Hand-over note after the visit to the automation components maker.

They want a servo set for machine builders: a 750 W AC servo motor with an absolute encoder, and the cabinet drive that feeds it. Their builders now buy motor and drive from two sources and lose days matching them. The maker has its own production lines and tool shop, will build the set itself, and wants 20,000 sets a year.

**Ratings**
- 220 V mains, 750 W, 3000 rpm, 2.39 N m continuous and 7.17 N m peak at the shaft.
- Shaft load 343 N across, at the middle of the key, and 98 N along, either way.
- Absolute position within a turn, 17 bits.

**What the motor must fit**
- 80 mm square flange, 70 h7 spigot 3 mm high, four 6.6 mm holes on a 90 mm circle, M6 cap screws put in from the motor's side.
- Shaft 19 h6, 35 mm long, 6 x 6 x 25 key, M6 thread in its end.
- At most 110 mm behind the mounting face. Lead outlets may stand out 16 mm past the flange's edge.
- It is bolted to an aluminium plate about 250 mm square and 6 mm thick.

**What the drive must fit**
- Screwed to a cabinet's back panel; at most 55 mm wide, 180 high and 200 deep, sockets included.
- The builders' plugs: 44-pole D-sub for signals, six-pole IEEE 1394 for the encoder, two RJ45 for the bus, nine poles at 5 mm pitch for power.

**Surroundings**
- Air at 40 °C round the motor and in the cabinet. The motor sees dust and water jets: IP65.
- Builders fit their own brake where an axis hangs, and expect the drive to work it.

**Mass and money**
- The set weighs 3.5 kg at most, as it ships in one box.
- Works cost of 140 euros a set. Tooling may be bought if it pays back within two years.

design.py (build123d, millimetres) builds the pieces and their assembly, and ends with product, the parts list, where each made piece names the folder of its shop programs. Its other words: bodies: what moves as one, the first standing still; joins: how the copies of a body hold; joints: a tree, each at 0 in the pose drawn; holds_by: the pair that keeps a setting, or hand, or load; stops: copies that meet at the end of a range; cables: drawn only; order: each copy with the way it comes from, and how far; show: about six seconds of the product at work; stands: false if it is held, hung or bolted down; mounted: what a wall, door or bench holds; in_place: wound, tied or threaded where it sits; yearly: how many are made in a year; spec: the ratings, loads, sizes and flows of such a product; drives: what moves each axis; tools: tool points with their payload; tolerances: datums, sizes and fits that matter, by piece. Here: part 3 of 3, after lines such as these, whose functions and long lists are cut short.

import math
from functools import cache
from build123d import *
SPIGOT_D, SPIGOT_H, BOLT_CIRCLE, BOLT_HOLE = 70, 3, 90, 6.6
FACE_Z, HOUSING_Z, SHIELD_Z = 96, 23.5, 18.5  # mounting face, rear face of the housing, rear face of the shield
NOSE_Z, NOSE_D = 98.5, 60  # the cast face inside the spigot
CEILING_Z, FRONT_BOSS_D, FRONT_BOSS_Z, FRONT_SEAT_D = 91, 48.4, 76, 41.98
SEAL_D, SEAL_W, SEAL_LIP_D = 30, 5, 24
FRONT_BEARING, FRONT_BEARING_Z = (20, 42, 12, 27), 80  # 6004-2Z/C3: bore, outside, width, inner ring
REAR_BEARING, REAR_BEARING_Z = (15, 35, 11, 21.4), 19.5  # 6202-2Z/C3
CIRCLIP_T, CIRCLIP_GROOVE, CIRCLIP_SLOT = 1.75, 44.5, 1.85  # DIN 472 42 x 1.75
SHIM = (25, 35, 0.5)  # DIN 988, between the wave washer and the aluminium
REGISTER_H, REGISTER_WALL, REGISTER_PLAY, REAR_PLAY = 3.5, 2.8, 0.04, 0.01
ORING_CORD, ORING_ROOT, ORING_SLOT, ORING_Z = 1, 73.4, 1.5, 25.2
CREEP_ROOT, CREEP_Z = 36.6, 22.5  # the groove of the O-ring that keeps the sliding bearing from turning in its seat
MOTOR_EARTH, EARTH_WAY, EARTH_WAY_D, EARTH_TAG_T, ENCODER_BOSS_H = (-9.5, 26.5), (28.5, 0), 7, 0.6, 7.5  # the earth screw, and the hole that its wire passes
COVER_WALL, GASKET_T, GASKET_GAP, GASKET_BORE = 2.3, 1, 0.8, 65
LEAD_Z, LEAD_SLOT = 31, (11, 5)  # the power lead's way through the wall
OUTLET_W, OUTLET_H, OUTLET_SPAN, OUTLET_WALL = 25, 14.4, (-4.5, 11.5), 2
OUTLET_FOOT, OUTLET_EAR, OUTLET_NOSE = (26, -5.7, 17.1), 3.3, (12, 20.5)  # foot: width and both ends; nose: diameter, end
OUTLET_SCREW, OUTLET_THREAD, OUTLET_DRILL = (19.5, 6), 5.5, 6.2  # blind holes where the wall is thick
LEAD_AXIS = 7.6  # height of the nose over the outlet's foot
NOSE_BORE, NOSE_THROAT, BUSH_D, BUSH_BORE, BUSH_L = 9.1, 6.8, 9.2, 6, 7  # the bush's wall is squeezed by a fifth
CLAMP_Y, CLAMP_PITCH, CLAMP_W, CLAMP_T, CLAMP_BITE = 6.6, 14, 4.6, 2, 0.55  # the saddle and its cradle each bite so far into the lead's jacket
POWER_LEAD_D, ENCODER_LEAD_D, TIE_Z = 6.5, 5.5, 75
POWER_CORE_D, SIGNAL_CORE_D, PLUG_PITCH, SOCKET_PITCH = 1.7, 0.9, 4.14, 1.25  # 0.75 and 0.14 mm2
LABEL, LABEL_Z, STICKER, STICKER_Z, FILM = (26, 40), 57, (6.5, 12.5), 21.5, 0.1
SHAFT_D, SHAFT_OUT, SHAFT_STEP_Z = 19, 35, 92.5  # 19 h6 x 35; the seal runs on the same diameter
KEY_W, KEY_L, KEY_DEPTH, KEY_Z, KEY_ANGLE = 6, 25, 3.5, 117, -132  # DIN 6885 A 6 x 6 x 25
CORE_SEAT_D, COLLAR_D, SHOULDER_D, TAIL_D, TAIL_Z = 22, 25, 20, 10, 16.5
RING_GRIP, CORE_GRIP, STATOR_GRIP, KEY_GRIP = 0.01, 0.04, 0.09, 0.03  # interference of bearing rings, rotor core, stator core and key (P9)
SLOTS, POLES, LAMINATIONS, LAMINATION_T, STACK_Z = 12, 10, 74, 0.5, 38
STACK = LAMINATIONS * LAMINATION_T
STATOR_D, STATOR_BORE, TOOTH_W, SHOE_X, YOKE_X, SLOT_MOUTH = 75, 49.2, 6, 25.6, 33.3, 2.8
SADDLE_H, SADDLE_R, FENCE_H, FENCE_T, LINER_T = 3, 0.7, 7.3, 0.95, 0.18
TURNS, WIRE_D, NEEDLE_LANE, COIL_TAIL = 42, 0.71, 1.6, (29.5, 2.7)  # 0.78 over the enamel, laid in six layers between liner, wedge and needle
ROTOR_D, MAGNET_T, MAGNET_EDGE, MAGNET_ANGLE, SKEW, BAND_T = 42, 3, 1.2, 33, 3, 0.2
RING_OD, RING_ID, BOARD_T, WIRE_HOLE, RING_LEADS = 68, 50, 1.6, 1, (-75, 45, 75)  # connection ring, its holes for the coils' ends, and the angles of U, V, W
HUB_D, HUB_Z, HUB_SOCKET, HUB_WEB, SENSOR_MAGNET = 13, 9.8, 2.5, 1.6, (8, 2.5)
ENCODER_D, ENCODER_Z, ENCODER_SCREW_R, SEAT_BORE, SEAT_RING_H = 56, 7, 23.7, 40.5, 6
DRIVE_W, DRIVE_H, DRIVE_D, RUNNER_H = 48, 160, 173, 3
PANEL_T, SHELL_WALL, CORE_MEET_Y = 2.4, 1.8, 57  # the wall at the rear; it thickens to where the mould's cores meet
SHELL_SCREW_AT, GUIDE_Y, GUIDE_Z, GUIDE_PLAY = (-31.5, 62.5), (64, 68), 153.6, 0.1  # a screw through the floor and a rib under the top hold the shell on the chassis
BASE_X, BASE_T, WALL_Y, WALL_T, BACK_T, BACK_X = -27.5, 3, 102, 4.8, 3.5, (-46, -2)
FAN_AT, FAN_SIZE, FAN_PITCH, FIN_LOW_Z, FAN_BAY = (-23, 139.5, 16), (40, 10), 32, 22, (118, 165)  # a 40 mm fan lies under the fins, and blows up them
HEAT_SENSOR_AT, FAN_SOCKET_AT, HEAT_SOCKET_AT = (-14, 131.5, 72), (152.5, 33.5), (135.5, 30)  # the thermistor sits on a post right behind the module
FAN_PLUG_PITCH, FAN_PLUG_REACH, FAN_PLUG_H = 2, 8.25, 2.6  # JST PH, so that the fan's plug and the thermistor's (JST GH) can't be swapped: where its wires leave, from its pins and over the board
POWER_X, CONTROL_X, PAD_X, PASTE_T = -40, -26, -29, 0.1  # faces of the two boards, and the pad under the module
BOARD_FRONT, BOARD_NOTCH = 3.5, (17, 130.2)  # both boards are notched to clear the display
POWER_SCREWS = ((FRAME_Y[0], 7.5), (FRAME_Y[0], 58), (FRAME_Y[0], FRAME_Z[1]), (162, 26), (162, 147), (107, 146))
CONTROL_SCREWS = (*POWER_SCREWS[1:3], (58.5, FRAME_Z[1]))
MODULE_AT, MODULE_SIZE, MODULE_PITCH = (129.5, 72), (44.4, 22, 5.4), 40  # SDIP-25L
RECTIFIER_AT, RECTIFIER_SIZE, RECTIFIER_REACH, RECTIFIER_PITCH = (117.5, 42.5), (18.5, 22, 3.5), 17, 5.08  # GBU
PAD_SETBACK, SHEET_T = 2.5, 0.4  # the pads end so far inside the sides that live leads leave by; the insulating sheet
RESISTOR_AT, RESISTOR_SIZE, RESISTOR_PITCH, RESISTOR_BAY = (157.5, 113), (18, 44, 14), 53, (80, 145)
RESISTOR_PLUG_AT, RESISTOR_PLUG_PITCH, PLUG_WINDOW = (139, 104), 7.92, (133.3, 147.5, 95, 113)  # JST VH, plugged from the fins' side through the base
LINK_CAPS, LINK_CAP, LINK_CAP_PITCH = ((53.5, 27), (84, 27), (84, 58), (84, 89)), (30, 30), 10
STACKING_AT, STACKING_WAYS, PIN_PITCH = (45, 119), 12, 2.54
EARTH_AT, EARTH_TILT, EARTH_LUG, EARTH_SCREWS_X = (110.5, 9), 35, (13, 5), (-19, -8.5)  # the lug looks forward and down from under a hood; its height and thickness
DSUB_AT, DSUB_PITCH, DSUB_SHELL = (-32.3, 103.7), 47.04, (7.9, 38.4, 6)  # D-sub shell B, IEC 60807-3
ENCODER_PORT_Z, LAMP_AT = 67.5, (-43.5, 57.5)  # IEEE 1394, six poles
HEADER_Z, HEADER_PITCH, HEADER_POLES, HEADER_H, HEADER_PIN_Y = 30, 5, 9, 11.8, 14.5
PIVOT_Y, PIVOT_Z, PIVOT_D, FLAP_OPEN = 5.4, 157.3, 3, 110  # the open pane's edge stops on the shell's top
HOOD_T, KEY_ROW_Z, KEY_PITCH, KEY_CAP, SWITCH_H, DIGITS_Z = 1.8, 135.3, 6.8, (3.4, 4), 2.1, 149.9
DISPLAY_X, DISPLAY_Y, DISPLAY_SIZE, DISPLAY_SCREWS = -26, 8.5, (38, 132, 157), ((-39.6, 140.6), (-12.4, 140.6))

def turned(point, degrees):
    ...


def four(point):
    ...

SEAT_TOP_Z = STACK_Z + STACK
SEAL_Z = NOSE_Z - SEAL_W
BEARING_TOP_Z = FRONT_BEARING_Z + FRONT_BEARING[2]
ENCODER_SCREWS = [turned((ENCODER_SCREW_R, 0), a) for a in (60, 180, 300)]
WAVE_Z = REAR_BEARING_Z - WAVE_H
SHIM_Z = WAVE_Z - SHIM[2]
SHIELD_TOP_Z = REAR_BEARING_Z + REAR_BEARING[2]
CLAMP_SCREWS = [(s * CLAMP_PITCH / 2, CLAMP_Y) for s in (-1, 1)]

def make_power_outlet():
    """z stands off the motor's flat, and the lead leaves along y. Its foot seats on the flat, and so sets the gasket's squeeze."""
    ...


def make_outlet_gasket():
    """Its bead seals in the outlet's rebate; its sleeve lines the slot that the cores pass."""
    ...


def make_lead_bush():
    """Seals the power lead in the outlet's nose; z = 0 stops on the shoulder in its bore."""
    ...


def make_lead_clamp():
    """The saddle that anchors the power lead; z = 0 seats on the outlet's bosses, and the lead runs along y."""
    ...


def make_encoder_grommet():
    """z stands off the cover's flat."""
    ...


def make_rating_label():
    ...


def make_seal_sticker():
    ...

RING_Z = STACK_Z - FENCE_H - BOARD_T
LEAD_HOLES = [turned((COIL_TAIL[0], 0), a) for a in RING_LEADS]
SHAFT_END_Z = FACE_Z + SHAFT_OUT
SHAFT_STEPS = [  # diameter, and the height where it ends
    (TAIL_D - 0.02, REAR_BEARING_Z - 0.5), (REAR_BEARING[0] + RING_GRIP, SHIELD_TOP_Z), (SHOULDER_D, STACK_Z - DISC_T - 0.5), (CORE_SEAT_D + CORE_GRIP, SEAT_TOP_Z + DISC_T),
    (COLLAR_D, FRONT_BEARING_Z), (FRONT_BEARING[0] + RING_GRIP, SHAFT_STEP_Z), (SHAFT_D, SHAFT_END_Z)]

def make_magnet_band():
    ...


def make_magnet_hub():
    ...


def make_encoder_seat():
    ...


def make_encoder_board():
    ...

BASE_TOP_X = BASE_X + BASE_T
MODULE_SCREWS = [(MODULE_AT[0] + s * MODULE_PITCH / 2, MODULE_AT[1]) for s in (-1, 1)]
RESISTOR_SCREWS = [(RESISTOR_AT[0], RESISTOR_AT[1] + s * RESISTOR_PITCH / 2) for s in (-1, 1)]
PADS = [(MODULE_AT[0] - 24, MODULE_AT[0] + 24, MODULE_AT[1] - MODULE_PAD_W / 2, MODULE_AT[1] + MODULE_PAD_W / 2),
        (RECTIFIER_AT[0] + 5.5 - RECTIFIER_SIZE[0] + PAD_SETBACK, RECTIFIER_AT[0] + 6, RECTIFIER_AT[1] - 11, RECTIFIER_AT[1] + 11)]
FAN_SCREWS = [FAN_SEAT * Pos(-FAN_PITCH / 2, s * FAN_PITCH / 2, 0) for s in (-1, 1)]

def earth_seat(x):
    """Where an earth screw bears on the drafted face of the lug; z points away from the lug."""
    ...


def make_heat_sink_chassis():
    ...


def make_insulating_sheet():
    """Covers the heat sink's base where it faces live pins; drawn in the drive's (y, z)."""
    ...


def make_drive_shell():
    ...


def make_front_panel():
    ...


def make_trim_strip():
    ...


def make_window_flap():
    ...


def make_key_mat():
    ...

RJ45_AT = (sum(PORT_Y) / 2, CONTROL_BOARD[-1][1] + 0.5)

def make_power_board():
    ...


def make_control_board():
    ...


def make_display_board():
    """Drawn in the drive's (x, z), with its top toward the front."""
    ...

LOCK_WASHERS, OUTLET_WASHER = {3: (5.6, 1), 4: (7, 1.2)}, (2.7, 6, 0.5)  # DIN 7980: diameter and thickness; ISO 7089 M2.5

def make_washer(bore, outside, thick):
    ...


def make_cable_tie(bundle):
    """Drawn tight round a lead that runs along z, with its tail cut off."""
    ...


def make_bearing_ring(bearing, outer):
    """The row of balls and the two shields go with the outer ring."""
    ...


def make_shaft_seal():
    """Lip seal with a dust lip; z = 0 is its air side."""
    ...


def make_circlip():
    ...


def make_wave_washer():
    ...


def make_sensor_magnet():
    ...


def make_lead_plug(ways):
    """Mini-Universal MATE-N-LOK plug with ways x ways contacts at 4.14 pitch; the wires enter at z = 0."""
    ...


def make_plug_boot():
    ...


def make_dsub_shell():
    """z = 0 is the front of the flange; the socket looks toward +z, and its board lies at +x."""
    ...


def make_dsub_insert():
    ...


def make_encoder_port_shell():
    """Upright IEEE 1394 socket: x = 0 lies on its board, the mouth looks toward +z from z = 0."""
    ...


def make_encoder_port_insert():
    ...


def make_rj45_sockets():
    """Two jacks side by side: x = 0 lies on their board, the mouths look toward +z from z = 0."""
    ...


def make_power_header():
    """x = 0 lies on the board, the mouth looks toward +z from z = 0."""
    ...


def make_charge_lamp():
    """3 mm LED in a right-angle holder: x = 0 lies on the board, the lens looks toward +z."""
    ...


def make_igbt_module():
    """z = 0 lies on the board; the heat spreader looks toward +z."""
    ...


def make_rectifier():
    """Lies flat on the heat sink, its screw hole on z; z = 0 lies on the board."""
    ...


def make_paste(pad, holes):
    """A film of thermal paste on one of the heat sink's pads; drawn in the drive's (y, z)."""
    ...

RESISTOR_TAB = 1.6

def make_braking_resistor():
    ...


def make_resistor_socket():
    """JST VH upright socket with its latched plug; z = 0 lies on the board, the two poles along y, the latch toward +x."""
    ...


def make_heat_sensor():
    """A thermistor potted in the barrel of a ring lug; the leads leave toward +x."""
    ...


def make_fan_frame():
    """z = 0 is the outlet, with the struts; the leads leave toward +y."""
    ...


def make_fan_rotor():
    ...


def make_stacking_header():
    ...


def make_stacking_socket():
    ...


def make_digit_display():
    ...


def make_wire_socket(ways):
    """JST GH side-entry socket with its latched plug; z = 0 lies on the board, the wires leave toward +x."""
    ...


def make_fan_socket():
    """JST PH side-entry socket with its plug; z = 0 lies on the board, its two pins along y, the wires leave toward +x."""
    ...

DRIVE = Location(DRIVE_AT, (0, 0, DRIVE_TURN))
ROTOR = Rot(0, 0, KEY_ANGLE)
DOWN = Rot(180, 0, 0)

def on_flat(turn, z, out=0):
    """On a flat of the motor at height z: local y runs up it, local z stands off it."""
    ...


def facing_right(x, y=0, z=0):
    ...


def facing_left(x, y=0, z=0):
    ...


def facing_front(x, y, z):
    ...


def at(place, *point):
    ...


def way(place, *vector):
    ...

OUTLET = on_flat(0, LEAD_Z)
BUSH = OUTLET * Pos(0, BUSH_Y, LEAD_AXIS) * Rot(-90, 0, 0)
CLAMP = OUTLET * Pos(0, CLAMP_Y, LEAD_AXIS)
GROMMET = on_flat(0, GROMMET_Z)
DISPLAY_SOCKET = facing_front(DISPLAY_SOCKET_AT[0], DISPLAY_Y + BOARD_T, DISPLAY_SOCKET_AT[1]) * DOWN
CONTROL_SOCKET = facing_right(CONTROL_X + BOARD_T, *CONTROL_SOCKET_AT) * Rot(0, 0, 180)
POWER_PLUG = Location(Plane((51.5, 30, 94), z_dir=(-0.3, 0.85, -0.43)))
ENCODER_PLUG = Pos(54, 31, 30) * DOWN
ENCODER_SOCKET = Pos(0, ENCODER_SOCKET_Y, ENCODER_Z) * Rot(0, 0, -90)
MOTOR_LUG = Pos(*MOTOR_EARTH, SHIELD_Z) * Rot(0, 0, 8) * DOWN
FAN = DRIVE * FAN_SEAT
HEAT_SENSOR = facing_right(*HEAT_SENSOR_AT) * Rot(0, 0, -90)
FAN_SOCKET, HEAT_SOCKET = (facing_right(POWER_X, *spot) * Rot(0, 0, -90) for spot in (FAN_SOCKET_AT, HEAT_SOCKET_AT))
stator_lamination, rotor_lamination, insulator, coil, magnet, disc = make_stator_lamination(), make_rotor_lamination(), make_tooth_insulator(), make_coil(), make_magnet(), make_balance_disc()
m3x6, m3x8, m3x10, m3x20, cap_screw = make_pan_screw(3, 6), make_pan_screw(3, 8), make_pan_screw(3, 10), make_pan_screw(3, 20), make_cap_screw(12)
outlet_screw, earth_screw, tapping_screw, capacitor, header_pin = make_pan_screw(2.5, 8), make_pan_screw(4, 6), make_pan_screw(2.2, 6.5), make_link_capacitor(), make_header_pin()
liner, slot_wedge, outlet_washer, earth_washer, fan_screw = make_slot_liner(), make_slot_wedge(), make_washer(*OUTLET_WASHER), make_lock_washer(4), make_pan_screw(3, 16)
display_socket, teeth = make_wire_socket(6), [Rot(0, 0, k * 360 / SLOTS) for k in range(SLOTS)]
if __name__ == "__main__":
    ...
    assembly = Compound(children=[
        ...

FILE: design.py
        *[ROTOR * Pos(0, 0, SEAT_TOP_Z + 0.05 - (row + 1) * STACK / 2) * Rot(0, 0, k * 360 / POLES + (0.5 - row) * SKEW) * magnet for row in range(2) for k in range(POLES)],  # Rotor magnet
        Pos(0, 0, STACK_Z + 0.2) * make_magnet_band(),  # Magnet band-1
        Pos(0, 0, FRONT_BEARING_Z) * make_bearing_ring(FRONT_BEARING, False),  # Front bearing inner ring-1
        Pos(0, 0, FRONT_BEARING_Z) * make_bearing_ring(FRONT_BEARING, True),  # Front bearing outer ring-1
        Pos(0, 0, REAR_BEARING_Z) * make_bearing_ring(REAR_BEARING, False),  # Rear bearing inner ring-1
        Pos(0, 0, REAR_BEARING_Z) * make_bearing_ring(REAR_BEARING, True),  # Rear bearing outer ring-1
        Pos(0, 0, FRONT_BEARING_Z - CIRCLIP_T) * make_circlip(),  # Bore circlip-1
        Pos(0, 0, WAVE_Z) * make_wave_washer(),  # Wave spring washer-1
        Pos(0, 0, SHIM_Z) * make_washer(*SHIM),  # Shim ring-1
        Pos(0, 0, NOSE_Z) * DOWN * make_shaft_seal(),  # Shaft seal-1
        Location() * make_magnet_hub(),  # Magnet hub-1
        Pos(0, 0, TAIL_Z - HUB_WEB) * DOWN * m3x6,  # Hub screw, thread lock-1
        Pos(0, 0, HUB_Z) * make_sensor_magnet(),  # Encoder magnet-1
        Location() * make_encoder_seat(),  # Encoder seat-1
        Pos(0, 0, ENCODER_Z - BOARD_T) * make_encoder_board(),  # Encoder board-1
        ENCODER_SOCKET * make_wire_socket(4),  # Encoder lead socket-1
        *[Pos(x, y, ENCODER_Z - BOARD_T) * DOWN * m3x20 for x, y in ENCODER_SCREWS],  # Encoder screw, thread lock
        GROMMET * make_encoder_grommet(),  # Encoder grommet-1
        GROMMET * Pos(0, 0, -COVER_WALL - 4.6) * Rot(0, 0, 180) * make_cable_tie(ENCODER_LEAD_D),  # Encoder lead tie-1
        OUTLET * make_power_outlet(),  # Power outlet-1
        OUTLET * make_outlet_gasket(),  # Outlet gasket-1
        BUSH * make_lead_bush(),  # Lead bush-1
        CLAMP * make_lead_clamp(),  # Lead clamp-1
        *[OUTLET * Pos(x, y, LEAD_AXIS - CLAMP_T) * DOWN * tapping_screw for x, y in CLAMP_SCREWS],  # Clamp screw
        *[OUTLET * Pos(s * OUTLET_SCREW[0], OUTLET_SCREW[1], OUTLET_EAR) * outlet_washer for s in (-1, 1)],  # Outlet washer
        *[OUTLET * Pos(s * OUTLET_SCREW[0], OUTLET_SCREW[1], OUTLET_EAR + OUTLET_WASHER[2]) * outlet_screw for s in (-1, 1)],  # Outlet screw, thread lock
        POWER_PLUG * make_lead_plug(2),  # Power lead plug-1
        ENCODER_PLUG * make_lead_plug(3),  # Encoder lead plug-1
        ENCODER_PLUG * make_plug_boot(),  # Encoder plug boot-1
        on_flat(-90, LABEL_Z) * make_rating_label(),  # Rating label-1
        on_flat(-90, STICKER_Z) * make_seal_sticker(),  # Seal sticker-1
        DRIVE * make_heat_sink_chassis(),  # Heat sink chassis-1
        DRIVE * make_drive_shell(),  # Drive shell-1
        DRIVE * make_front_panel(),  # Front panel-1
        DRIVE * make_trim_strip(),  # Trim strip-1
        DRIVE * make_window_flap(),  # Window flap-1
        DRIVE * make_key_mat(),  # Key mat-1
        facing_front(0, DISPLAY_Y + BOARD_T, 0) * make_display_board(),  # Display board-1
        *[facing_front(x, DISPLAY_Y + BOARD_T, z) * DOWN * tapping_screw for x, z in DISPLAY_SCREWS],  # Display screw
        facing_front(DISPLAY_X, DISPLAY_Y, DIGITS_Z) * make_digit_display(),  # Digit display-1
        *[place * display_socket for place in (DISPLAY_SOCKET, CONTROL_SOCKET)],  # Display cable socket
        facing_right(BASE_X - SHEET_T) * make_insulating_sheet(),  # Insulating sheet-1
        facing_right(PAD_X - PASTE_T) * make_paste(PADS[0], MODULE_SCREWS),  # Module paste-1
        facing_right(PAD_X - PASTE_T) * make_paste(PADS[1], [RECTIFIER_AT]),  # Rectifier paste-1
        HEAT_SENSOR * make_heat_sensor(),  # Heat sensor-1
        HEAT_SENSOR * Pos(0, 0, EARTH_TAG_T) * m3x6,  # Heat sensor screw-1
        FAN * make_fan_frame(),  # Fan frame-1
        FAN * make_fan_rotor(),  # Fan rotor-1
        *[DRIVE * seat * Pos(0, 0, FAN_SIZE[1]) * fan_screw for seat in FAN_SCREWS],  # Fan screw
        DRIVE * Pos(*SHELL_SCREW_AT, 0) * DOWN * m3x8,  # Shell screw-1
        facing_right(BASE_TOP_X, *RESISTOR_AT) * make_braking_resistor(),  # Braking resistor-1
        *[facing_right(BASE_TOP_X + RESISTOR_TAB, y, z) * m3x8 for y, z in RESISTOR_SCREWS],  # Resistor screw
        facing_right(POWER_X - BOARD_T) * make_power_board(),  # Power board-1
        facing_right(POWER_X, *MODULE_AT) * make_igbt_module(),  # IGBT module-1
        facing_right(POWER_X, *RECTIFIER_AT) * make_rectifier(),  # Bridge rectifier-1
        *[facing_left(PAD_X - PASTE_T - MODULE_SIZE[2], y, z) * m3x10 for y, z in MODULE_SCREWS],  # Module screw
        facing_left(PAD_X - PASTE_T - RECTIFIER_SIZE[2], *RECTIFIER_AT) * m3x8,  # Rectifier screw-1
        *[facing_right(POWER_X, y, z) * capacitor for y, z in LINK_CAPS],  # Link capacitor
        facing_right(POWER_X, *RESISTOR_PLUG_AT) * make_resistor_socket(),  # Resistor socket-1
        HEAT_SOCKET * make_wire_socket(2),  # Two-pole socket-1
        FAN_SOCKET * make_fan_socket(),  # Fan socket-1
        facing_front(POWER_X, 0, HEADER_Z) * make_power_header(),  # Power header-1
        *[facing_front(POWER_X, 0, HEADER_Z + (k - HEADER_POLES // 2) * HEADER_PITCH) * header_pin for k in range(HEADER_POLES)],  # Power header pin
        facing_front(POWER_X - BOARD_T, BOARD_FRONT, LAMP_AT[1]) * make_charge_lamp(),  # Charge lamp-1
        facing_right(POWER_X, *STACKING_AT) * make_stacking_header(),  # Stacking header-1
        facing_right(CONTROL_X) * make_control_board(),  # Control board-1
        facing_left(CONTROL_X, *STACKING_AT) * make_stacking_socket(),  # Stacking socket-1
        *[place * m3x6 for place in [facing_left(POWER_X - BOARD_T, *p) for p in POWER_SCREWS] + [facing_right(CONTROL_X + BOARD_T, *p) for p in CONTROL_SCREWS]],  # Board screw
        facing_front(DSUB_AT[0], PANEL_T, DSUB_AT[1]) * make_dsub_shell(),  # Signal socket shell-1
        facing_front(DSUB_AT[0], PANEL_T, DSUB_AT[1]) * make_dsub_insert(),  # Signal socket insert-1

        facing_front(CONTROL_X, -0.5, ENCODER_PORT_Z) * make_encoder_port_shell(),  # Encoder socket shell-1
        facing_front(CONTROL_X, -0.5, ENCODER_PORT_Z) * make_encoder_port_insert(),  # Encoder socket insert-1
        DRIVE * Pos(CONTROL_X, *RJ45_AT) * make_rj45_sockets(),  # Bus sockets-1
        *[DRIVE * earth_seat(x) * earth_washer for x in EARTH_SCREWS_X],  # Earth washer
        *[DRIVE * earth_seat(x) * Pos(0, 0, LOCK_WASHERS[4][1]) * earth_screw for x in EARTH_SCREWS_X],  # Earth screw
    ])


# ---------------------------------------------------------------- product
def copies(name, last, first=1):
    return [f"{name}-{k}" for k in range(first, last + 1)]


def made(folder, material, finish, **more):
    return {"folder": folder, "material": material, "finish": finish, **more}


def bought(name, material, finish, grams=None, **more):
    return {"bought": name, "material": material, "finish": finish, **({"grams": grams} if grams else {}), **more}


def put(names, direction=None, travel=None):
    return {"put": [names] if isinstance(names, str) else names, **({"from": direction, "travel": travel} if direction else {})}


def cable(d, finish, *points):
    return {"d": d, "finish": finish, "through": [["frame", list(p[0]), list(p[1])] if len(p) == 2 else ["frame", list(p)] for p in points]}


UP, REAR, OUT, IN, LABEL_SIDE = [0, 0, 1], [0, 0, -1], way(OUTLET, 0, 0, 1), way(OUTLET, 0, 0, -1), way(on_flat(-90, LABEL_Z), 0, 0, 1)
RIGHT, LEFT, FRONT, BEHIND = way(DRIVE, 1, 0, 0), way(DRIVE, -1, 0, 0), way(DRIVE, 0, -1, 0), way(DRIVE, 0, 1, 0)
STATOR_STACK, ROTOR_STACK, ROW = copies("Stator lamination", LAMINATIONS), copies("Rotor lamination", LAMINATIONS), LAMINATIONS // 2
STACKS = {"stator core": STATOR_STACK, "front core": ROTOR_STACK[:ROW], "rear core": ROTOR_STACK[ROW:]}
HANK = [(67.5, -10), (68, -3), (63.8, 20), (60, 25.3), (55.5, 23), (47.2, 11), (48.2, -1), (54, -11.5), (60, -13.6)]
DISPLAY_LOOP = ((-14, 13.5, 139.5), (-6.5, 21, 139.5), (-5.5, 38, 139.5), (-5.5, 56, 138), (-9.5, 61, 137), (-13.5, 56, 136), (-13.5, 42, 133), (-13.5, 32, 130), (-17.8, 27.8, 129), (-22.2, 32, 129))
ENCODER_LOOP = ((31.5, -86), (32, -77), (29.8, -62), (28.5, -46), (25.5, -28), (24, -11))  # radius and angle; slack to plug it in with the cover off
CORE_COLOURS = ("red plastic", "white plastic", "black plastic", "green plastic")  # U, V, W, earth
CORE_STARTS = [[((*hole, RING_Z), REAR), *[(*turned((r, 0), a), z) for r, a, z in path]] for hole, path in zip(LEAD_HOLES, (
    ((30.5, -65, 26), (31.5, -45, 26.5), (31.5, -25, 27.5), (31.5, -13, 27.8)), ((30, 36, 26), (29.3, 20, 26), (30.5, 6, 27.5)), ((31, 65, 26), (32.7, 45, 25.5), (32.7, 26, 27.4), (32.2, 12, 27.8))))]
CORE_STARTS.append([(at(MOTOR_LUG, 6, 0, 1.4), way(MOTOR_LUG, 1, 0, 0)), (at(MOTOR_LUG, 10, 0, 1.4), way(MOTOR_LUG, 1, 0, 0)),  # the earth wire is long enough to be threaded with the shield off
                    *[(*turned((r, 0), a), z) for r, a, z in ((29.8, 72, 16.5), (29.8, 52, 16), (29, 32, 15.6), (28.5, 14, 16), (28.5, 2, 20), (29, -1.5, 24.5), (31.5, -1.5, 27.3))]])
RESISTOR_LOOPS = (((-13.5, 147.5, 85.5), (-12, 141.5, 87.5), (-12, 139.5, 94), (-17, 139, 99.5)), ((-11, 149.5, 83.5), (-8, 141.5, 85), (-7.5, 139.5, 99), (-13.5, 139, 107.3)))
MOTOR_PAINT, MOTOR_PLASTIC = "#2e2e30 paint", "#303032 plastic"
DSUB, ENCODER_PORT, POWER_HEADER = "D-sub socket, 44 poles, high density, right angle, with jack screws", "IEEE 1394 socket, 6 poles, upright", "power header, 9 poles, 5 mm pitch, right angle, 320 V 16 A"
BEARING_GRADE = {"material": "steel, radial clearance C3"}  # ISO 5753-1: the pressed rings take up the normal clearance
FAN_NAME = "axial fan with brushless motor, 40 x 40 x 10, 12 V 1 W, 11 m3/h"
ENCODER_PLUG_NAME = "Mini-Universal MATE-N-LOK plug, 9 poles, with pins and boot"

product = {
    "name": "AC servo motor with driver, 750 W",
    "yearly": 20000,
    "pieces": {
        "Motor housing": made("motor_housing", "aluminium A380", MOTOR_PAINT),
        "Rear shield": made("rear_shield", "aluminium A380", MOTOR_PAINT),
        "Rear cover": made("rear_cover", "PBT-GF30 V0", MOTOR_PLASTIC),
        "Cover gasket": made("cover_gasket", "rubber NBR", "black rubber"),
        "Stator lamination": made("stator_lamination", "electrical steel M400-50A", "steel"),
        "Tooth insulator": made("tooth_insulator", "PA6-GF30 V0", "#e8e0c8 plastic"),
        "Connection ring": made("connection_ring", "FR4", "green"),
        "Shaft": made("shaft", "steel C45", "bright steel"),
        "Rotor lamination": made("rotor_lamination", "electrical steel M400-50A", "steel"),
        "Balance disc": made("balance_disc", "brass C260", "brass"),
        "Magnet hub": made("magnet_hub", "brass C360", "brass"),
        "Encoder seat": made("encoder_seat", "bakelite", "#4a2c1a plastic"),
        "Encoder board": made("encoder_board", "FR4", "green"),
        "Encoder grommet": made("encoder_grommet", "rubber NBR", "black rubber"),
        "Power outlet": made("power_outlet", "PBT-GF30 V0", MOTOR_PLASTIC),
        "Outlet gasket": made("outlet_gasket", "rubber NBR", "black rubber"),
        "Lead bush": made("lead_bush", "rubber NBR", "black rubber"),
        "Lead clamp": made("lead_clamp", "PBT-GF30 V0", MOTOR_PLASTIC),
        "Rating label": made("rating_label", "PET", "#d2d2d6 plastic"),
        "Seal sticker": made("seal_sticker", "PET", "#f0e8e8 plastic"),
        "Heat sink chassis": made("heat_sink_chassis", "aluminium A380", "aluminium"),
        "Drive shell": made("drive_shell", "PC-ABS V0", "#85858a plastic"),
        "Front panel": made("front_panel", "PC-ABS V0", "#343538 plastic"),
        "Trim strip": made("trim_strip", "PC-ABS V0", "#1f9a4c plastic"),
        "Window flap": made("window_flap", "PC", "#1e1f22 plastic", flexible=True),
        "Key mat": made("key_mat", "silicone", "#5a5a60 plastic"),
        "Insulating sheet": made("insulating_sheet", "PC V0", "black plastic"),
        "Power board": made("power_board", "FR4", "green"),
        "Control board": made("control_board", "FR4", "green"),
        "Display board": made("display_board", "FR4", "green"),
        "Stator coil": bought(f"enamelled copper wire {WIRE_D}, grade 2, class F, {TURNS} turns", "copper", "copper", 16.5),
        "Slot liner": bought(f"slot liner, creased aramid paper {LINER_T}, class F", "aramid paper", "#e8dcb0 plastic", 0.22, flexible=True),
        "Slot wedge": bought(f"slot wedge with phase separator, creased aramid paper {LINER_T}, class F", "aramid paper", "#e8dcb0 plastic", 0.15, flexible=True),
        "Rotor magnet": bought("neodymium arc magnet N48SH, 18.4 x 12.6 x 3", "neodymium", "nickel", 4.2),
        "Magnet band": bought("glass-fibre banding tape 0.2, with epoxy", "glass fibre", "#d8d0a0 plastic", 2),
        "Front bearing inner ring": {"bought": "BEARING 6004", **BEARING_GRADE}, "Front bearing outer ring": {"bought": "BEARING 6004", **BEARING_GRADE},
        "Rear bearing inner ring": {"bought": "BEARING 6202", **BEARING_GRADE}, "Rear bearing outer ring": {"bought": "BEARING 6202", **BEARING_GRADE},
        "Bore circlip": bought("bore circlip DIN 472 42 x 1.75, groove 44.5 x 1.85", "spring steel", "blackened spring steel", 5.4, flexible=True),
        "Wave spring washer": bought("nested wave spring for bearing 6202, two turns, 34.6 x 28 x 0.4, 148 N at 1.7", "spring steel", "bright steel", 2, flexible=True),
        "Shim ring": bought("shim ring 25 x 35 x 0.5, steel, DIN 988", "steel strip, cold rolled", "steel", 1.85),
        "Shaft seal": bought("rotary shaft seal 19 x 30 x 5, type AS, fkm", "rubber FKM", "black rubber", 4),
        "Shield O-ring": {"bought": "ORING 73x1", "material": "rubber NBR"}, "Bearing O-ring": {"bought": "ORING 35x1", "material": "rubber NBR"},
        "Key": bought("parallel key DIN6885 A 6 x 6 x 25, steel C45", "steel C45", "bright steel", 6.7),
        "Encoder magnet": bought("neodymium disc magnet N35SH, 8 x 2.5, magnetised across its diameter", "neodymium", "nickel", 0.9),
        "Encoder lead tie": bought("cable tie 2.5 x 100, heat-stabilised nylon, 80 N", "pa66", "black plastic", 0.15, flexible=True),
        "Encoder lead socket": bought("JST GH socket, 4 poles, side entry, with its plug", "PA6", "#eee6d2 plastic", 0.3),
        "Display cable socket": bought("JST GH socket, 6 poles, side entry, with its plug", "PA6", "#eee6d2 plastic", 0.4),
        "Digit display": bought("LED display, five digits of 6.4 mm, red, common cathode, 2 V 3 mA", "epoxy", "#7a2820 plastic", 1.5),
        "Earth lug": bought("bare ring terminal 0.75 mm2, M3", "copper", "tin"),
        "Power lead plug": bought("Mini-Universal MATE-N-LOK plug, 4 poles, with pins, 600 V 9 A", "PA6", "#e6dac6 plastic", 3),
        "Encoder lead plug": bought(ENCODER_PLUG_NAME, "PA6", "#e6dac6 plastic", 5),
        "Encoder plug boot": bought(ENCODER_PLUG_NAME, "PVC", "black rubber", 2),
        "IGBT module": bought("intelligent power module STGIPS30C60-H, three-phase IGBT bridge, 600 V 30 A", "epoxy on copper", "black plastic", 13),
        "Bridge rectifier": bought("bridge rectifier GBU2508, 800 V 25 A", "epoxy on copper", "black plastic", 4),
        "Module paste": bought("thermal paste, 3 W/mK, printed 47 x 16 x 0.1", "silicone", "white plastic", 0.2),
        "Rectifier paste": bought("thermal paste, 3 W/mK, printed 16 x 21 x 0.1", "silicone", "white plastic", 0.1),
        "Link capacitor": bought("electrolytic capacitor 330 uF 450 V, snap-in, 30 x 30, 105 C", "aluminium", "#20283c plastic", 32),
        "Braking resistor": bought("aluminium-clad braking resistor 50 ohm 40 W, with thermal fuse 184 C and two leads", "aluminium", "aluminium", 35),
        "Resistor socket": bought("JST VH socket, 2 poles at 7.92 mm, upright, with its plug, 10 A", "PA6 V0", "#eee6d2 plastic", 1.5),
        "Two-pole socket": bought("JST GH socket, 2 poles, side entry, with its plug", "PA6", "#eee6d2 plastic", 0.2),
        "Fan socket": bought("JST PH socket, 2 poles at 2 mm, side entry, through-hole, with its plug, 2 A", "PA6", "#eee6d2 plastic", 0.3),
        "Heat sensor": bought("NTC thermistor 10k in a ring lug M3, with two leads", "copper", "tin", 1),
        "Fan frame": bought(FAN_NAME, "pbt, glass-filled", "black plastic", 9.9), "Fan rotor": bought(FAN_NAME, "pbt, glass-filled, on a steel ring magnet", "dark grey plastic", 6.8),
        "Power header": bought(POWER_HEADER, "PA6 V0", "#1c1d20 plastic", 6), "Power header pin": bought(POWER_HEADER, "brass", "tin"),
        "Charge lamp": bought("LED 3 mm red, in a right-angle holder, 2 V 20 mA", "epoxy", "#6a2a20 plastic", 0.3),
        "Stacking header": bought("stacking pin header 2 x 12, 2.54 mm pitch", "PBT", "black plastic", 2),
        "Stacking socket": bought("pin socket 2 x 12, 2.54 mm pitch", "PBT", "black plastic", 2),
        "Signal socket shell": bought(DSUB, "steel", "nickel", 8), "Signal socket insert": bought(DSUB, "PBT", "#1c1d20 plastic", 10),
        "Encoder socket shell": bought(ENCODER_PORT, "steel", "nickel", 2), "Encoder socket insert": bought(ENCODER_PORT, "PBT", "#1c1d20 plastic", 1),
        "Bus sockets": bought("twin RJ45 jack, shielded, right angle", "PBT", "#55565a plastic", 7),
        "Shield screw, thread lock": {"bought": "ISO4762 M3x12", "finish": "blackened steel"},
        "Cover screw, thread lock": {"bought": "ISO7045 M3x20", "finish": "blackened steel"}, "Encoder screw, thread lock": {"bought": "ISO7045 M3x20"},
        "Motor earth screw": {"bought": "ISO7045 M3x6"}, "Board screw": {"bought": "ISO7045 M3x6"}, "Heat sensor screw": {"bought": "ISO7045 M3x6"},
        "Hub screw, thread lock": {"bought": "ISO7045 M3x6", "material": "stainless steel 316", "finish": "stainless steel"},  # not magnetic: it lies behind the encoder's magnet
        "Fan screw": {"bought": "ISO7045 M3x16"}, "Shell screw": {"bought": "ISO7045 M3x8"}, "Clamp screw": {"bought": "TAPPING 2.2x6.5"},
        "Outlet screw, thread lock": {"bought": "ISO7045 M2.5x8"}, "Resistor screw": {"bought": "ISO7045 M3x8"}, "Rectifier screw": {"bought": "ISO7045 M3x8"},
        "Module screw": {"bought": "ISO7045 M3x10"}, "Earth screw": {"bought": "ISO7045 M4x6"}, "Display screw": {"bought": "TAPPING 2.2x6.5"},
        "Outlet washer": {"bought": "ISO7089 M2.5"},
        "Motor earth washer": bought("spring lock washer M3, DIN 7980, square section, 3.1 x 5.6 x 1", "zinc steel", "zinc steel", 0.1),
        "Earth washer": bought("spring lock washer M4, DIN 7980, square section, 4.1 x 7 x 1.2", "zinc steel", "zinc steel", 0.19),
    },
    "bodies": {
        "frame": ["Motor housing-1"],
        "rotor": ["Shaft-1", "Key-1", *ROTOR_STACK, *copies("Balance disc", 2), *copies("Rotor magnet", 2 * POLES), "Magnet band-1",
                  "Front bearing inner ring-1", "Rear bearing inner ring-1", "Magnet hub-1", "Hub screw, thread lock-1", "Encoder magnet-1"],
        "flap": ["Window flap-1"],
        "fan": ["Fan rotor-1"],
    },
    "joins": [
        *[[name, "Motor housing-1", "press"] for name in (*STATOR_STACK, "Front bearing outer ring-1", "Shaft seal-1")],  # the stator is shrunk into the hot housing
        *[[name, "Shaft-1", "press"] for name in (*ROTOR_STACK, *copies("Balance disc", 2), "Front bearing inner ring-1", "Rear bearing inner ring-1", "Key-1")],
        *[[sheet, before, "press"] for stack in STACKS.values() for before, sheet in zip(stack, stack[1:])],
        *[[name, cap, "tie"] for name in copies("Stator coil", SLOTS) for cap in copies("Tooth insulator", 2)],
        *[[name, STATOR_STACK[ROW], "glue"] for name in copies("Slot liner", SLOTS)],  # the varnish that the wound stator is dipped in, which bonds its sheets and coils too
        *[[f"Slot wedge-{k + 1}", f"Slot liner-{k + 1}", "glue"] for k in range(SLOTS)], ["Connection ring-1", "Tooth insulator-2", "glue"],
        *[[name, "Connection ring-1", "solder"] for name in copies("Stator coil", SLOTS)],
        *[[f"Rotor magnet-{k + 1}", ROTOR_STACK[k // POLES * ROW + ROW // 2], "glue"] for k in range(2 * POLES)],
        ["Balance disc-1", ROTOR_STACK[0], "glue"], ["Balance disc-2", ROTOR_STACK[-1], "glue"],
        ["Magnet band-1", "Rotor magnet-1", "tie"], ["Magnet hub-1", "Shaft-1", "glue"], ["Encoder magnet-1", "Magnet hub-1", "glue"], ["Encoder lead socket-1", "Encoder board-1", "solder"],
        ["Lead bush-1", "Power outlet-1", "press"], ["Encoder grommet-1", "Rear cover-1", "snap"], ["Rating label-1", "Motor housing-1", "glue"], ["Seal sticker-1", "Motor housing-1", "glue"],
        *[[name, "Power board-1", "solder"] for name in ("IGBT module-1", "Bridge rectifier-1", *copies("Link capacitor", 4), "Power header-1", "Charge lamp-1", "Stacking header-1", "Resistor socket-1", "Two-pole socket-1", "Fan socket-1")],
        *[[name, "Control board-1", "solder"] for name in ("Stacking socket-1", "Signal socket insert-1", "Encoder socket shell-1", "Bus sockets-1", "Display cable socket-2")],
        *[[name, "Display board-1", "solder"] for name in ("Display cable socket-1", "Digit display-1")],
        ["Insulating sheet-1", "Heat sink chassis-1", "glue"],
        ["Drive shell-1", "Heat sink chassis-1", "snap"], ["Front panel-1", "Drive shell-1", "snap"], ["Trim strip-1", "Front panel-1", "glue"],
    ],
    "joints": [
        {"name": "shaft", "type": "hinge", "on": "frame", "moves": "rotor", "at": [0, 0, FACE_Z], "axis": UP},
        {"name": "flap", "type": "hinge", "on": "frame", "moves": "flap", "at": at(DRIVE, -DRIVE_W / 2, PIVOT_Y, PIVOT_Z), "axis": LEFT, "range": [0, FLAP_OPEN], "holds_by": ["Window flap-1", "Front panel-1"]},
        {"name": "fan", "type": "hinge", "on": "frame", "moves": "fan", "at": at(FAN, 0, 0, 0), "axis": way(FAN, 0, 0, 1)},
    ],
    "stops": [{"joint": "flap", "at": 0, "between": ["Window flap-1", "Front panel-1"]}, {"joint": "flap", "at": FLAP_OPEN, "between": ["Window flap-1", "Drive shell-1"]}],
    "drives": [{"joint": "shaft", "by": [STATOR_STACK[ROW], "Rotor magnet-1"], "rated": 2.39, "peak": 7.17, "speed": 3000 * 6, "brake": False},
               {"joint": "fan", "by": ["Fan frame-1", "Fan rotor-1"], "rated": 0.0005, "peak": 0.001, "speed": 6000 * 6, "brake": False}],
    "tools": [{"on": "Shaft-1", "at": [0, 0, SHAFT_END_Z], "payload_kg": 10}],  # 98 N along the shaft
    # Mains: 220 V, 7 A, on L1 and L2 of the power header, through a fuse in each (T12A, breaking 1500 A), the inrush relay and the bridge (25 A) to the link: 310 V, 1320 uF, 450 V.
    # Link: 1.6 A of ripple in each of four capacitors; at peak torque and rated speed it sags to 245 V, and the motor needs 210 V.
    # Link to motor: the IGBT module (30 A) drives U, V, W with 4.4 A rated and 13.5 A peak, and trips at 27 A; power header, power lead (4 x 0.75 mm2), connection ring.
    # Winding: 168 turns a phase, 1.6 ohm between leads, 0.56 N m per ampere when hot, 7.3 N m at 13.5 A; 37 V per 1000 rpm, so that the link reaches 5000 rpm.
    # Braking: the processor reads the link as a pulse width through an optocoupler, holds the inrush relay open under 230 V, runs the chopper over 385 V and shuts down over 410 V.
    # That reading is calibrated to 1 % at the final test, so that the link stays under the 12 V module's 430 V.
    # It counts the braking energy and alarms at the resistor's rating; the resistor (50 ohm, 7.7 A pulses, between P+ and RB) has a thermal fuse as well.
    # A link from RB to BR in the header's plug puts it to work; an outside resistor goes between P+ and BR, with the link taken out. There is no holding brake.
    # Cooling: module and bridge lose 30 W; with the fan the heat sink sheds 0.9 W/K and reaches 75 C in a 40 C cabinet. Its thermistor stops the drive at 90 C.
    # Charge lamp: 3 mA from the 15 V, and 1.9 mA through the bleeder, which keeps it lit for as long as the link is charged.
    # 12 V, 0.83 A, from an isolating module on the link (RAC10E-12SK/277, for 120 to 430 V DC): the fan (0.08 A) and the two converters below.
    # 5 V, 2 A, stepped down from it: two Hall current sensors (30 A) and, through the stacking header, the control board, with 3.3 V for it and the display.
    # 15 V, 68 mA, from an isolating converter on the 12 V: gate drivers, inrush relay, and a step-down to 5 V for the module's inputs and the link's modulator; 45 mA in all.
    # Encoder: 5 V, 60 mA, and one RS-485 pair, from the encoder socket through the encoder lead.
    # Outputs on the D-sub: four Darlington optocouplers, 30 V 50 mA, each with a clamp diode; one of them works a machine's own brake.
    # Stop: the machine's stop button drops its mains contactor and the enable input on the D-sub. The processor ramps the motor down, sets the brake output and shorts the winding through the low sides;
    # half a second after the input drops, and whatever the processor does, the three high-side optocouplers lose their supply.
    # The power header's screw plug and the two extension cables to the motor's plugs are accessories, and are left out.
    "cables": [
        cable(POWER_LEAD_D, "black rubber", (at(CLAMP, 0, -3, 0), UP), (at(OUTLET, 0, OUTLET_NOSE[1], LEAD_AXIS), UP), (50.5, 0, 66), (52.5, 0, 77), (53.7, 0, 90), (55, 1, 104), (56.5, 7, 118), (58.5, 21, 124.5),
              (60.5, 35, 118), (61.5, 39, 104), (61.5, 35, 90), (59.5, 21, 74), (58.5, 18, 62), (58.5, 19, 50), (58.5, 13, 36), (58.5, -1, 31), (58.5, -15, 37), (58.5, -20, 50), (58, -16, 65), (58, -9, 79),
              (60.5, -7, 91), (63.5, -3, 103), (63, 5, 109), (59.5, 12, 106), (at(POWER_PLUG, 0, 0, -13), way(POWER_PLUG, 0, 0, 1))),
        *[cable(POWER_CORE_D, colour, *start, ((RING_OD / 2 + 0.4, y, RING_Z - 1), (1, 0, 0.4)), ((37, y, LEAD_Z - 0.5), (1, 0, 0.7)), ((41.5, y, LEAD_Z - 0.6), OUT), (at(CLAMP, y / 2, -3, -depth), UP), (at(CLAMP, y / 2, -1.5, -depth), UP))
          for colour, start, y, depth in zip(CORE_COLOURS, CORE_STARTS, (-2.85, 0.95, 2.85, -0.95), (0, 1.2, 0, -1.2))],
        *[cable(POWER_CORE_D, colour, (at(POWER_PLUG, u, v, -13), way(POWER_PLUG, 0, 0, 1)), (at(POWER_PLUG, u * PLUG_PITCH / 2, v * PLUG_PITCH / 2, 2), way(POWER_PLUG, 0, 0, 1)))
          for colour, (u, v) in zip(CORE_COLOURS, four((1, 1)))],
        cable(ENCODER_LEAD_D, "black rubber", (at(GROMMET, 0, 0, -8.5), OUT), (at(GROMMET, 0, 0, 8), OUT), (58, -1, 13), (64.5, -3, 26), (66, -5, 44), (64.5, -6, 62), (64.5, -7, 77), (67.5, -12, 91), (70, -17, 105), (66, -14, 121),
              (56, -6, 125), (47, 3, 119), (44, 8, 107), (46.5, 9, 94), (51, 10, 76), (52, 20, 61), (at(ENCODER_PLUG, 0, 0, -16), REAR), (at(ENCODER_PLUG, 0, 0, 0), REAR)),
        *[cable(SIGNAL_CORE_D, colour, (at(ENCODER_SOCKET, 4.8, (k - 1.5) * SOCKET_PITCH, 2), [0, -1, 0]), *[(*turned((r, 0), a), ENCODER_Z + 1.5 + k * SIGNAL_CORE_D) for r, a in ENCODER_LOOP],
                (at(GROMMET, k - 1.5, 0.5, -8.5), OUT), (at(GROMMET, k - 1.5, 0.5, -5.5), OUT))
          for k, colour in enumerate(("red plastic", "black plastic", "blue plastic", "white plastic"))],
        cable(1.1, "white plastic", (69, -16, TIE_Z + 4), (66.5, -14.5, TIE_Z + 1), *[(x, y, TIE_Z + 0.22 * k) for k, (x, y) in enumerate(HANK * 2)],
              (65, -13, TIE_Z + 4), (67, -16, TIE_Z + 2.8), (68.5, -17.5, TIE_Z - 2)),  # the twist tie round the leads
        *[cable(SIGNAL_CORE_D, "grey plastic", (at(DISPLAY_SOCKET, 4.8, pole, 2), RIGHT), *[at(DRIVE, x, y, z - pole) for x, y, z in DISPLAY_LOOP], (at(CONTROL_SOCKET, 4.8, pole, 2), BEHIND))
          for pole in ((k - 2.5) * SOCKET_PITCH for k in range(6))],
        *[cable(POWER_CORE_D, "white rubber", (at(DRIVE, BASE_TOP_X + 10, RESISTOR_AT[0] - 5 + s, RESISTOR_AT[1] - RESISTOR_SIZE[1] / 2), REAR), *[at(DRIVE, *point) for point in loop],
                (at(DRIVE, POWER_X + 16.5, RESISTOR_PLUG_AT[0], RESISTOR_PLUG_AT[1] + s * RESISTOR_PLUG_PITCH / 2), LEFT)) for s, loop in zip((-1, 1), RESISTOR_LOOPS)],
        *[cable(SIGNAL_CORE_D, "black plastic", (at(HEAT_SENSOR, 13, pole, 1.7), REAR), *[at(DRIVE, x, HEAT_SOCKET_AT[0] + pole - less, z) for x, less, z in ((-12.5, 2.5, 54), (-15, 0, 46), (-19, 0, 27), (-23.5, 0, 20), (-34, 0, 19.7))],
                (at(HEAT_SOCKET, 4.8, pole, 2), UP)) for pole in (-SOCKET_PITCH / 2, SOCKET_PITCH / 2)],
        *[cable(SIGNAL_CORE_D, colour, (at(FAN, pole, FAN_SIZE[0] / 2, 0.6), BEHIND), *[at(DRIVE, x - pole, y + pole, z) for x, y, z in ((-24, 162.5, 16.5), (-28.5, 162.5, 18.7), (-33.5, 159, 19.3), (-37, 154.5, 20.5))],
                (at(FAN_SOCKET, FAN_PLUG_REACH, math.copysign(FAN_PLUG_PITCH / 2, pole), FAN_PLUG_H), UP)) for colour, pole in (("red plastic", -SOCKET_PITCH / 2), ("black plastic", SOCKET_PITCH / 2))],
    ],
    "order": [
        *[{"group": name, "steps": [put(stack[0]), *[put(sheet, REAR, 5) for sheet in stack[1:]]]} for name, stack in STACKS.items()],  # stacked in the die
        {"group": "stator", "steps": [
            put("@stator core"), put(copies("Slot liner", SLOTS), UP, 45), put("Tooth insulator-1", UP, 10), put("Tooth insulator-2", REAR, 10),
            {"put": copies("Stator coil", SLOTS), "in_place": "wound"}, put(copies("Slot wedge", SLOTS), UP, 50), put("Connection ring-1", REAR, 8)]},
        {"group": "rotor", "steps": [
            put("Shaft-1"), put("Balance disc-1", REAR, 62), put("@front core", REAR, 60), put(copies("Rotor magnet", POLES), REAR, 60),
            put("@rear core", REAR, 42), put(copies("Rotor magnet", 2 * POLES, POLES + 1), REAR, 40), put("Balance disc-2", REAR, 25),
            {"put": ["Magnet band-1"], "in_place": "wound"}, put(["Rear bearing inner ring-1", "Rear bearing outer ring-1"], REAR, 16)]},
        {"group": "shield", "steps": [put("Rear shield-1"), put("Shield O-ring-1", UP, 8), put("Shim ring-1", UP, 15), put("Wave spring washer-1", UP, 15), put("Bearing O-ring-1", UP, 10)]},
        {"group": "encoder", "steps": [put("Encoder board-1"), put("Encoder lead socket-1", UP, 5)]},
        {"group": "cover", "steps": [put("Rear cover-1"), put("Encoder grommet-1", OUT, 8), put("Encoder lead tie-1", UP, 18), put("Cover gasket-1", UP, 3)]},
        {"group": "outlet", "steps": [
            put("Power outlet-1"), put("Lead bush-1", way(OUTLET, 0, 1, 0), BUSH_L + 2), put("Lead clamp-1", IN, OUTLET_H), put(copies("Clamp screw", 2), IN, OUTLET_H), put("Outlet gasket-1", IN, 5)]},
        {"group": "power board", "steps": [
            put("Power board-1"), put(["IGBT module-1", "Bridge rectifier-1", *copies("Link capacitor", 4), "Stacking header-1", "Resistor socket-1", "Two-pole socket-1", "Fan socket-1"], RIGHT, 8),
            put(["Power header-1", *copies("Power header pin", HEADER_POLES)], RIGHT, 8), put("Charge lamp-1", LEFT, 8)]},
        {"group": "control board", "steps": [
            put("Control board-1"), put(["Stacking socket-1", "Bus sockets-1"], LEFT, 8), put(["Signal socket shell-1", "Signal socket insert-1"], LEFT, 8), put(["Encoder socket shell-1", "Encoder socket insert-1"], LEFT, 8),
            put("Display cable socket-2", RIGHT, 5)]},
        {"group": "display", "steps": [put("Display board-1"), put("Display cable socket-1", BEHIND, 5), put("Digit display-1", FRONT, 5)]},
        {"group": "front", "steps": [
            put("Front panel-1"), put("Trim strip-1", FRONT, 5), put("Key mat-1", BEHIND, 15), put("@display", BEHIND, 12), put(copies("Display screw", 2), BEHIND, 12), put("Window flap-1", FRONT, 10)]},
        {"group": "drive", "steps": [
            put("Heat sink chassis-1"), put(["Insulating sheet-1", "Module paste-1", "Rectifier paste-1"], LEFT, 20),
            put("@power board", LEFT, 45), put([*copies("Board screw", 6), *copies("Module screw", 2), "Rectifier screw-1"], LEFT, 25),
            put(["Braking resistor-1", "Heat sensor-1"], RIGHT, 25), put([*copies("Resistor screw", 2), "Heat sensor screw-1"], RIGHT, 32),
            put(["Fan frame-1", "Fan rotor-1"], way(FAN, 0, 0, 1), 22), put(copies("Fan screw", 2), way(FAN, 0, 0, 1), 28),
            put("@control board", RIGHT, 40), put(copies("Board screw", 9, 7), RIGHT, 30), put("Drive shell-1", FRONT, 180), put("Shell screw-1", REAR, 12), put("@front", FRONT, 25),
            *[put(copies(name, 2), way(DRIVE * earth_seat(0), 0, 0, 1), 30) for name in ("Earth washer", "Earth screw")]]},
        put("Motor housing-1"), put("@stator", REAR, 64),  # the lead's phases are soldered to the ring next, while the bore is empty
        put("@outlet", OUT, 8), put(copies("Outlet washer", 2), OUT, 15), put(copies("Outlet screw, thread lock", 2), OUT, 20),
        put(["Front bearing inner ring-1", "Front bearing outer ring-1"], REAR, 72), put("Bore circlip-1", REAR, 60), put("@rotor", REAR, 110),
        put("@shield", REAR, 16), put(copies("Shield screw, thread lock", 4), REAR, 18), put("Earth lug-1", REAR, 8), put("Motor earth washer-1", REAR, 8), put("Motor earth screw-1", REAR, 14),
        put("Magnet hub-1", REAR, 6), put("Hub screw, thread lock-1", REAR, 14), put("Encoder magnet-1", REAR, 5),
        put("Encoder seat-1", REAR, 10), put("@encoder", REAR, 8), put(copies("Encoder screw, thread lock", 3), REAR, 22), put("@cover", REAR, 18), put(copies("Cover screw, thread lock", 4), REAR, 24),
        put("Shaft seal-1", UP, 40), put("Key-1", way(ROTOR, 1, 0, 0), 8),
        put(["Rating label-1", "Seal sticker-1"], LABEL_SIDE, 5), put("Power lead plug-1", UP, 40), put(["Encoder lead plug-1", "Encoder plug boot-1"], [1, 0, 0], 30), put("@drive", LEFT, 60),
    ],
    "show": [{"move": {"flap": 100}, "seconds": 1}, {"light": True, "seconds": 0.5}, {"move": {"shaft": 720, "fan": 1440}, "seconds": 2}, {"move": {"shaft": -360, "fan": 2520}, "seconds": 1.5},
             {"move": {"shaft": 0, "flap": 0, "fan": 3240}, "seconds": 1}],
    "tolerances": {
        "Motor housing": {"general": "ISO 2768-mK", "datums": [[SPIGOT_D / 2 + 2, 0, FACE_Z], [SPIGOT_D / 2, 0, FACE_Z + 1]],
                          "features": [{"at": [SPIGOT_D / 2, 0, FACE_Z + 1], "size": "h7"}, {"at": [-STATOR_D / 2, 0, STACK_Z + STACK / 2], "size": [-0.03, 0], "position": 0.05},
                                       {"at": [FRONT_SEAT_D / 2, 0, FRONT_BEARING_Z + 6], "size": [-0.008, 0.008], "position": 0.04, "ra": 1.6},  # 42 N6
                                       {"at": [SEAL_D / 2, 0, SEAL_Z + 2], "size": "H8", "position": 0.1},
                                       *[{"at": [r, 0, z], "place": 0.05} for r, z in ((FRONT_SEAT_D / 2 - 1.5, BEARING_TOP_Z), (FRONT_SEAT_D / 2 + 0.6, FRONT_BEARING_Z - CIRCLIP_SLOT), (STATOR_D / 2 + 1, HOUSING_Z))]]},
        "Rear shield": {"general": "ISO 2768-mK", "datums": [[STATOR_D / 2 + 1, 0, HOUSING_Z], [(STATOR_D - REGISTER_PLAY) / 2, 0, HOUSING_Z + 0.5]],
                        "features": [{"at": [(STATOR_D - REGISTER_PLAY) / 2, 0, HOUSING_Z + 0.5], "size": [-0.02, 0]}, {"at": [ORING_ROOT / 2, 0, ORING_Z], "size": [-0.05, 0]},
                                     {"at": [(REAR_BEARING[1] + REAR_PLAY) / 2, 0, REAR_BEARING_Z + 7], "size": [-0.01, 0.006], "position": 0.03, "ra": 1.6},  # 35 H6
                                     {"at": [CREEP_ROOT / 2, 0, CREEP_Z], "size": [0, 0.05]}, {"at": [REAR_BEARING[1] / 2 - 2, 0, SHIM_Z], "place": 0.05},
                                     {"at": [(SEAT_BORE - 0.1) / 2, 0, SHIELD_Z - 1.5], "size": "h9", "position": 0.05}]},
        "Shaft": {"general": "ISO 2768-mK", "datums": [[-COLLAR_D / 2 + 1, 0, FRONT_BEARING_Z], [-SHAFT_STEPS[5][0] / 2, 0, FRONT_BEARING_Z + 6]],
                  "features": [{"at": [-SHAFT_D / 2, 0, KEY_Z], "size": "h6", "position": 0.02, "ra": 0.4},
                               {"at": [-SHAFT_STEPS[5][0] / 2, 0, FRONT_BEARING_Z + 6], "size": [-0.008, 0.001], "ra": 0.8},  # 20 k5
                               {"at": [-SHAFT_STEPS[1][0] / 2, 0, REAR_BEARING_Z + 5], "size": [-0.009, 0.002], "position": 0.01, "ra": 0.8},  # 15 k6
                               {"at": [-SHAFT_STEPS[3][0] / 2, 0, STACK_Z + STACK / 2], "size": "js7", "position": 0.04}, {"at": [-SHAFT_STEPS[0][0] / 2, 0, TAIL_Z + 1.5], "size": "h8", "position": 0.04},
                               {"at": [-SHOULDER_D / 2 + 1.2, 0, SHIELD_TOP_Z], "place": 0.05},
                               *[{"at": [SHAFT_D / 2 - 2, s * (KEY_W - KEY_GRIP) / 2, KEY_Z], "place": 0.015} for s in (-1, 1)]]},  # 6 P9
    },
    "stands": False,
    "mounted": ["Motor housing-1"],
    "spec": {"grams": 3100, "volts": 220, "watts": 900,
             "mates": [["Motor housing-1", f"PCD {BOLT_CIRCLE}"]],
             "loads": [{"on": "Shaft-1", "newtons": 343, "way": [1, 0, 0], "at": [0, 0, KEY_Z]}, {"on": "Shaft-1", "newtons": 98, "way": REAR, "at": [0, 0, SHAFT_END_Z]}, {"joint": "shaft", "newton_metres": 7.17}]},
}
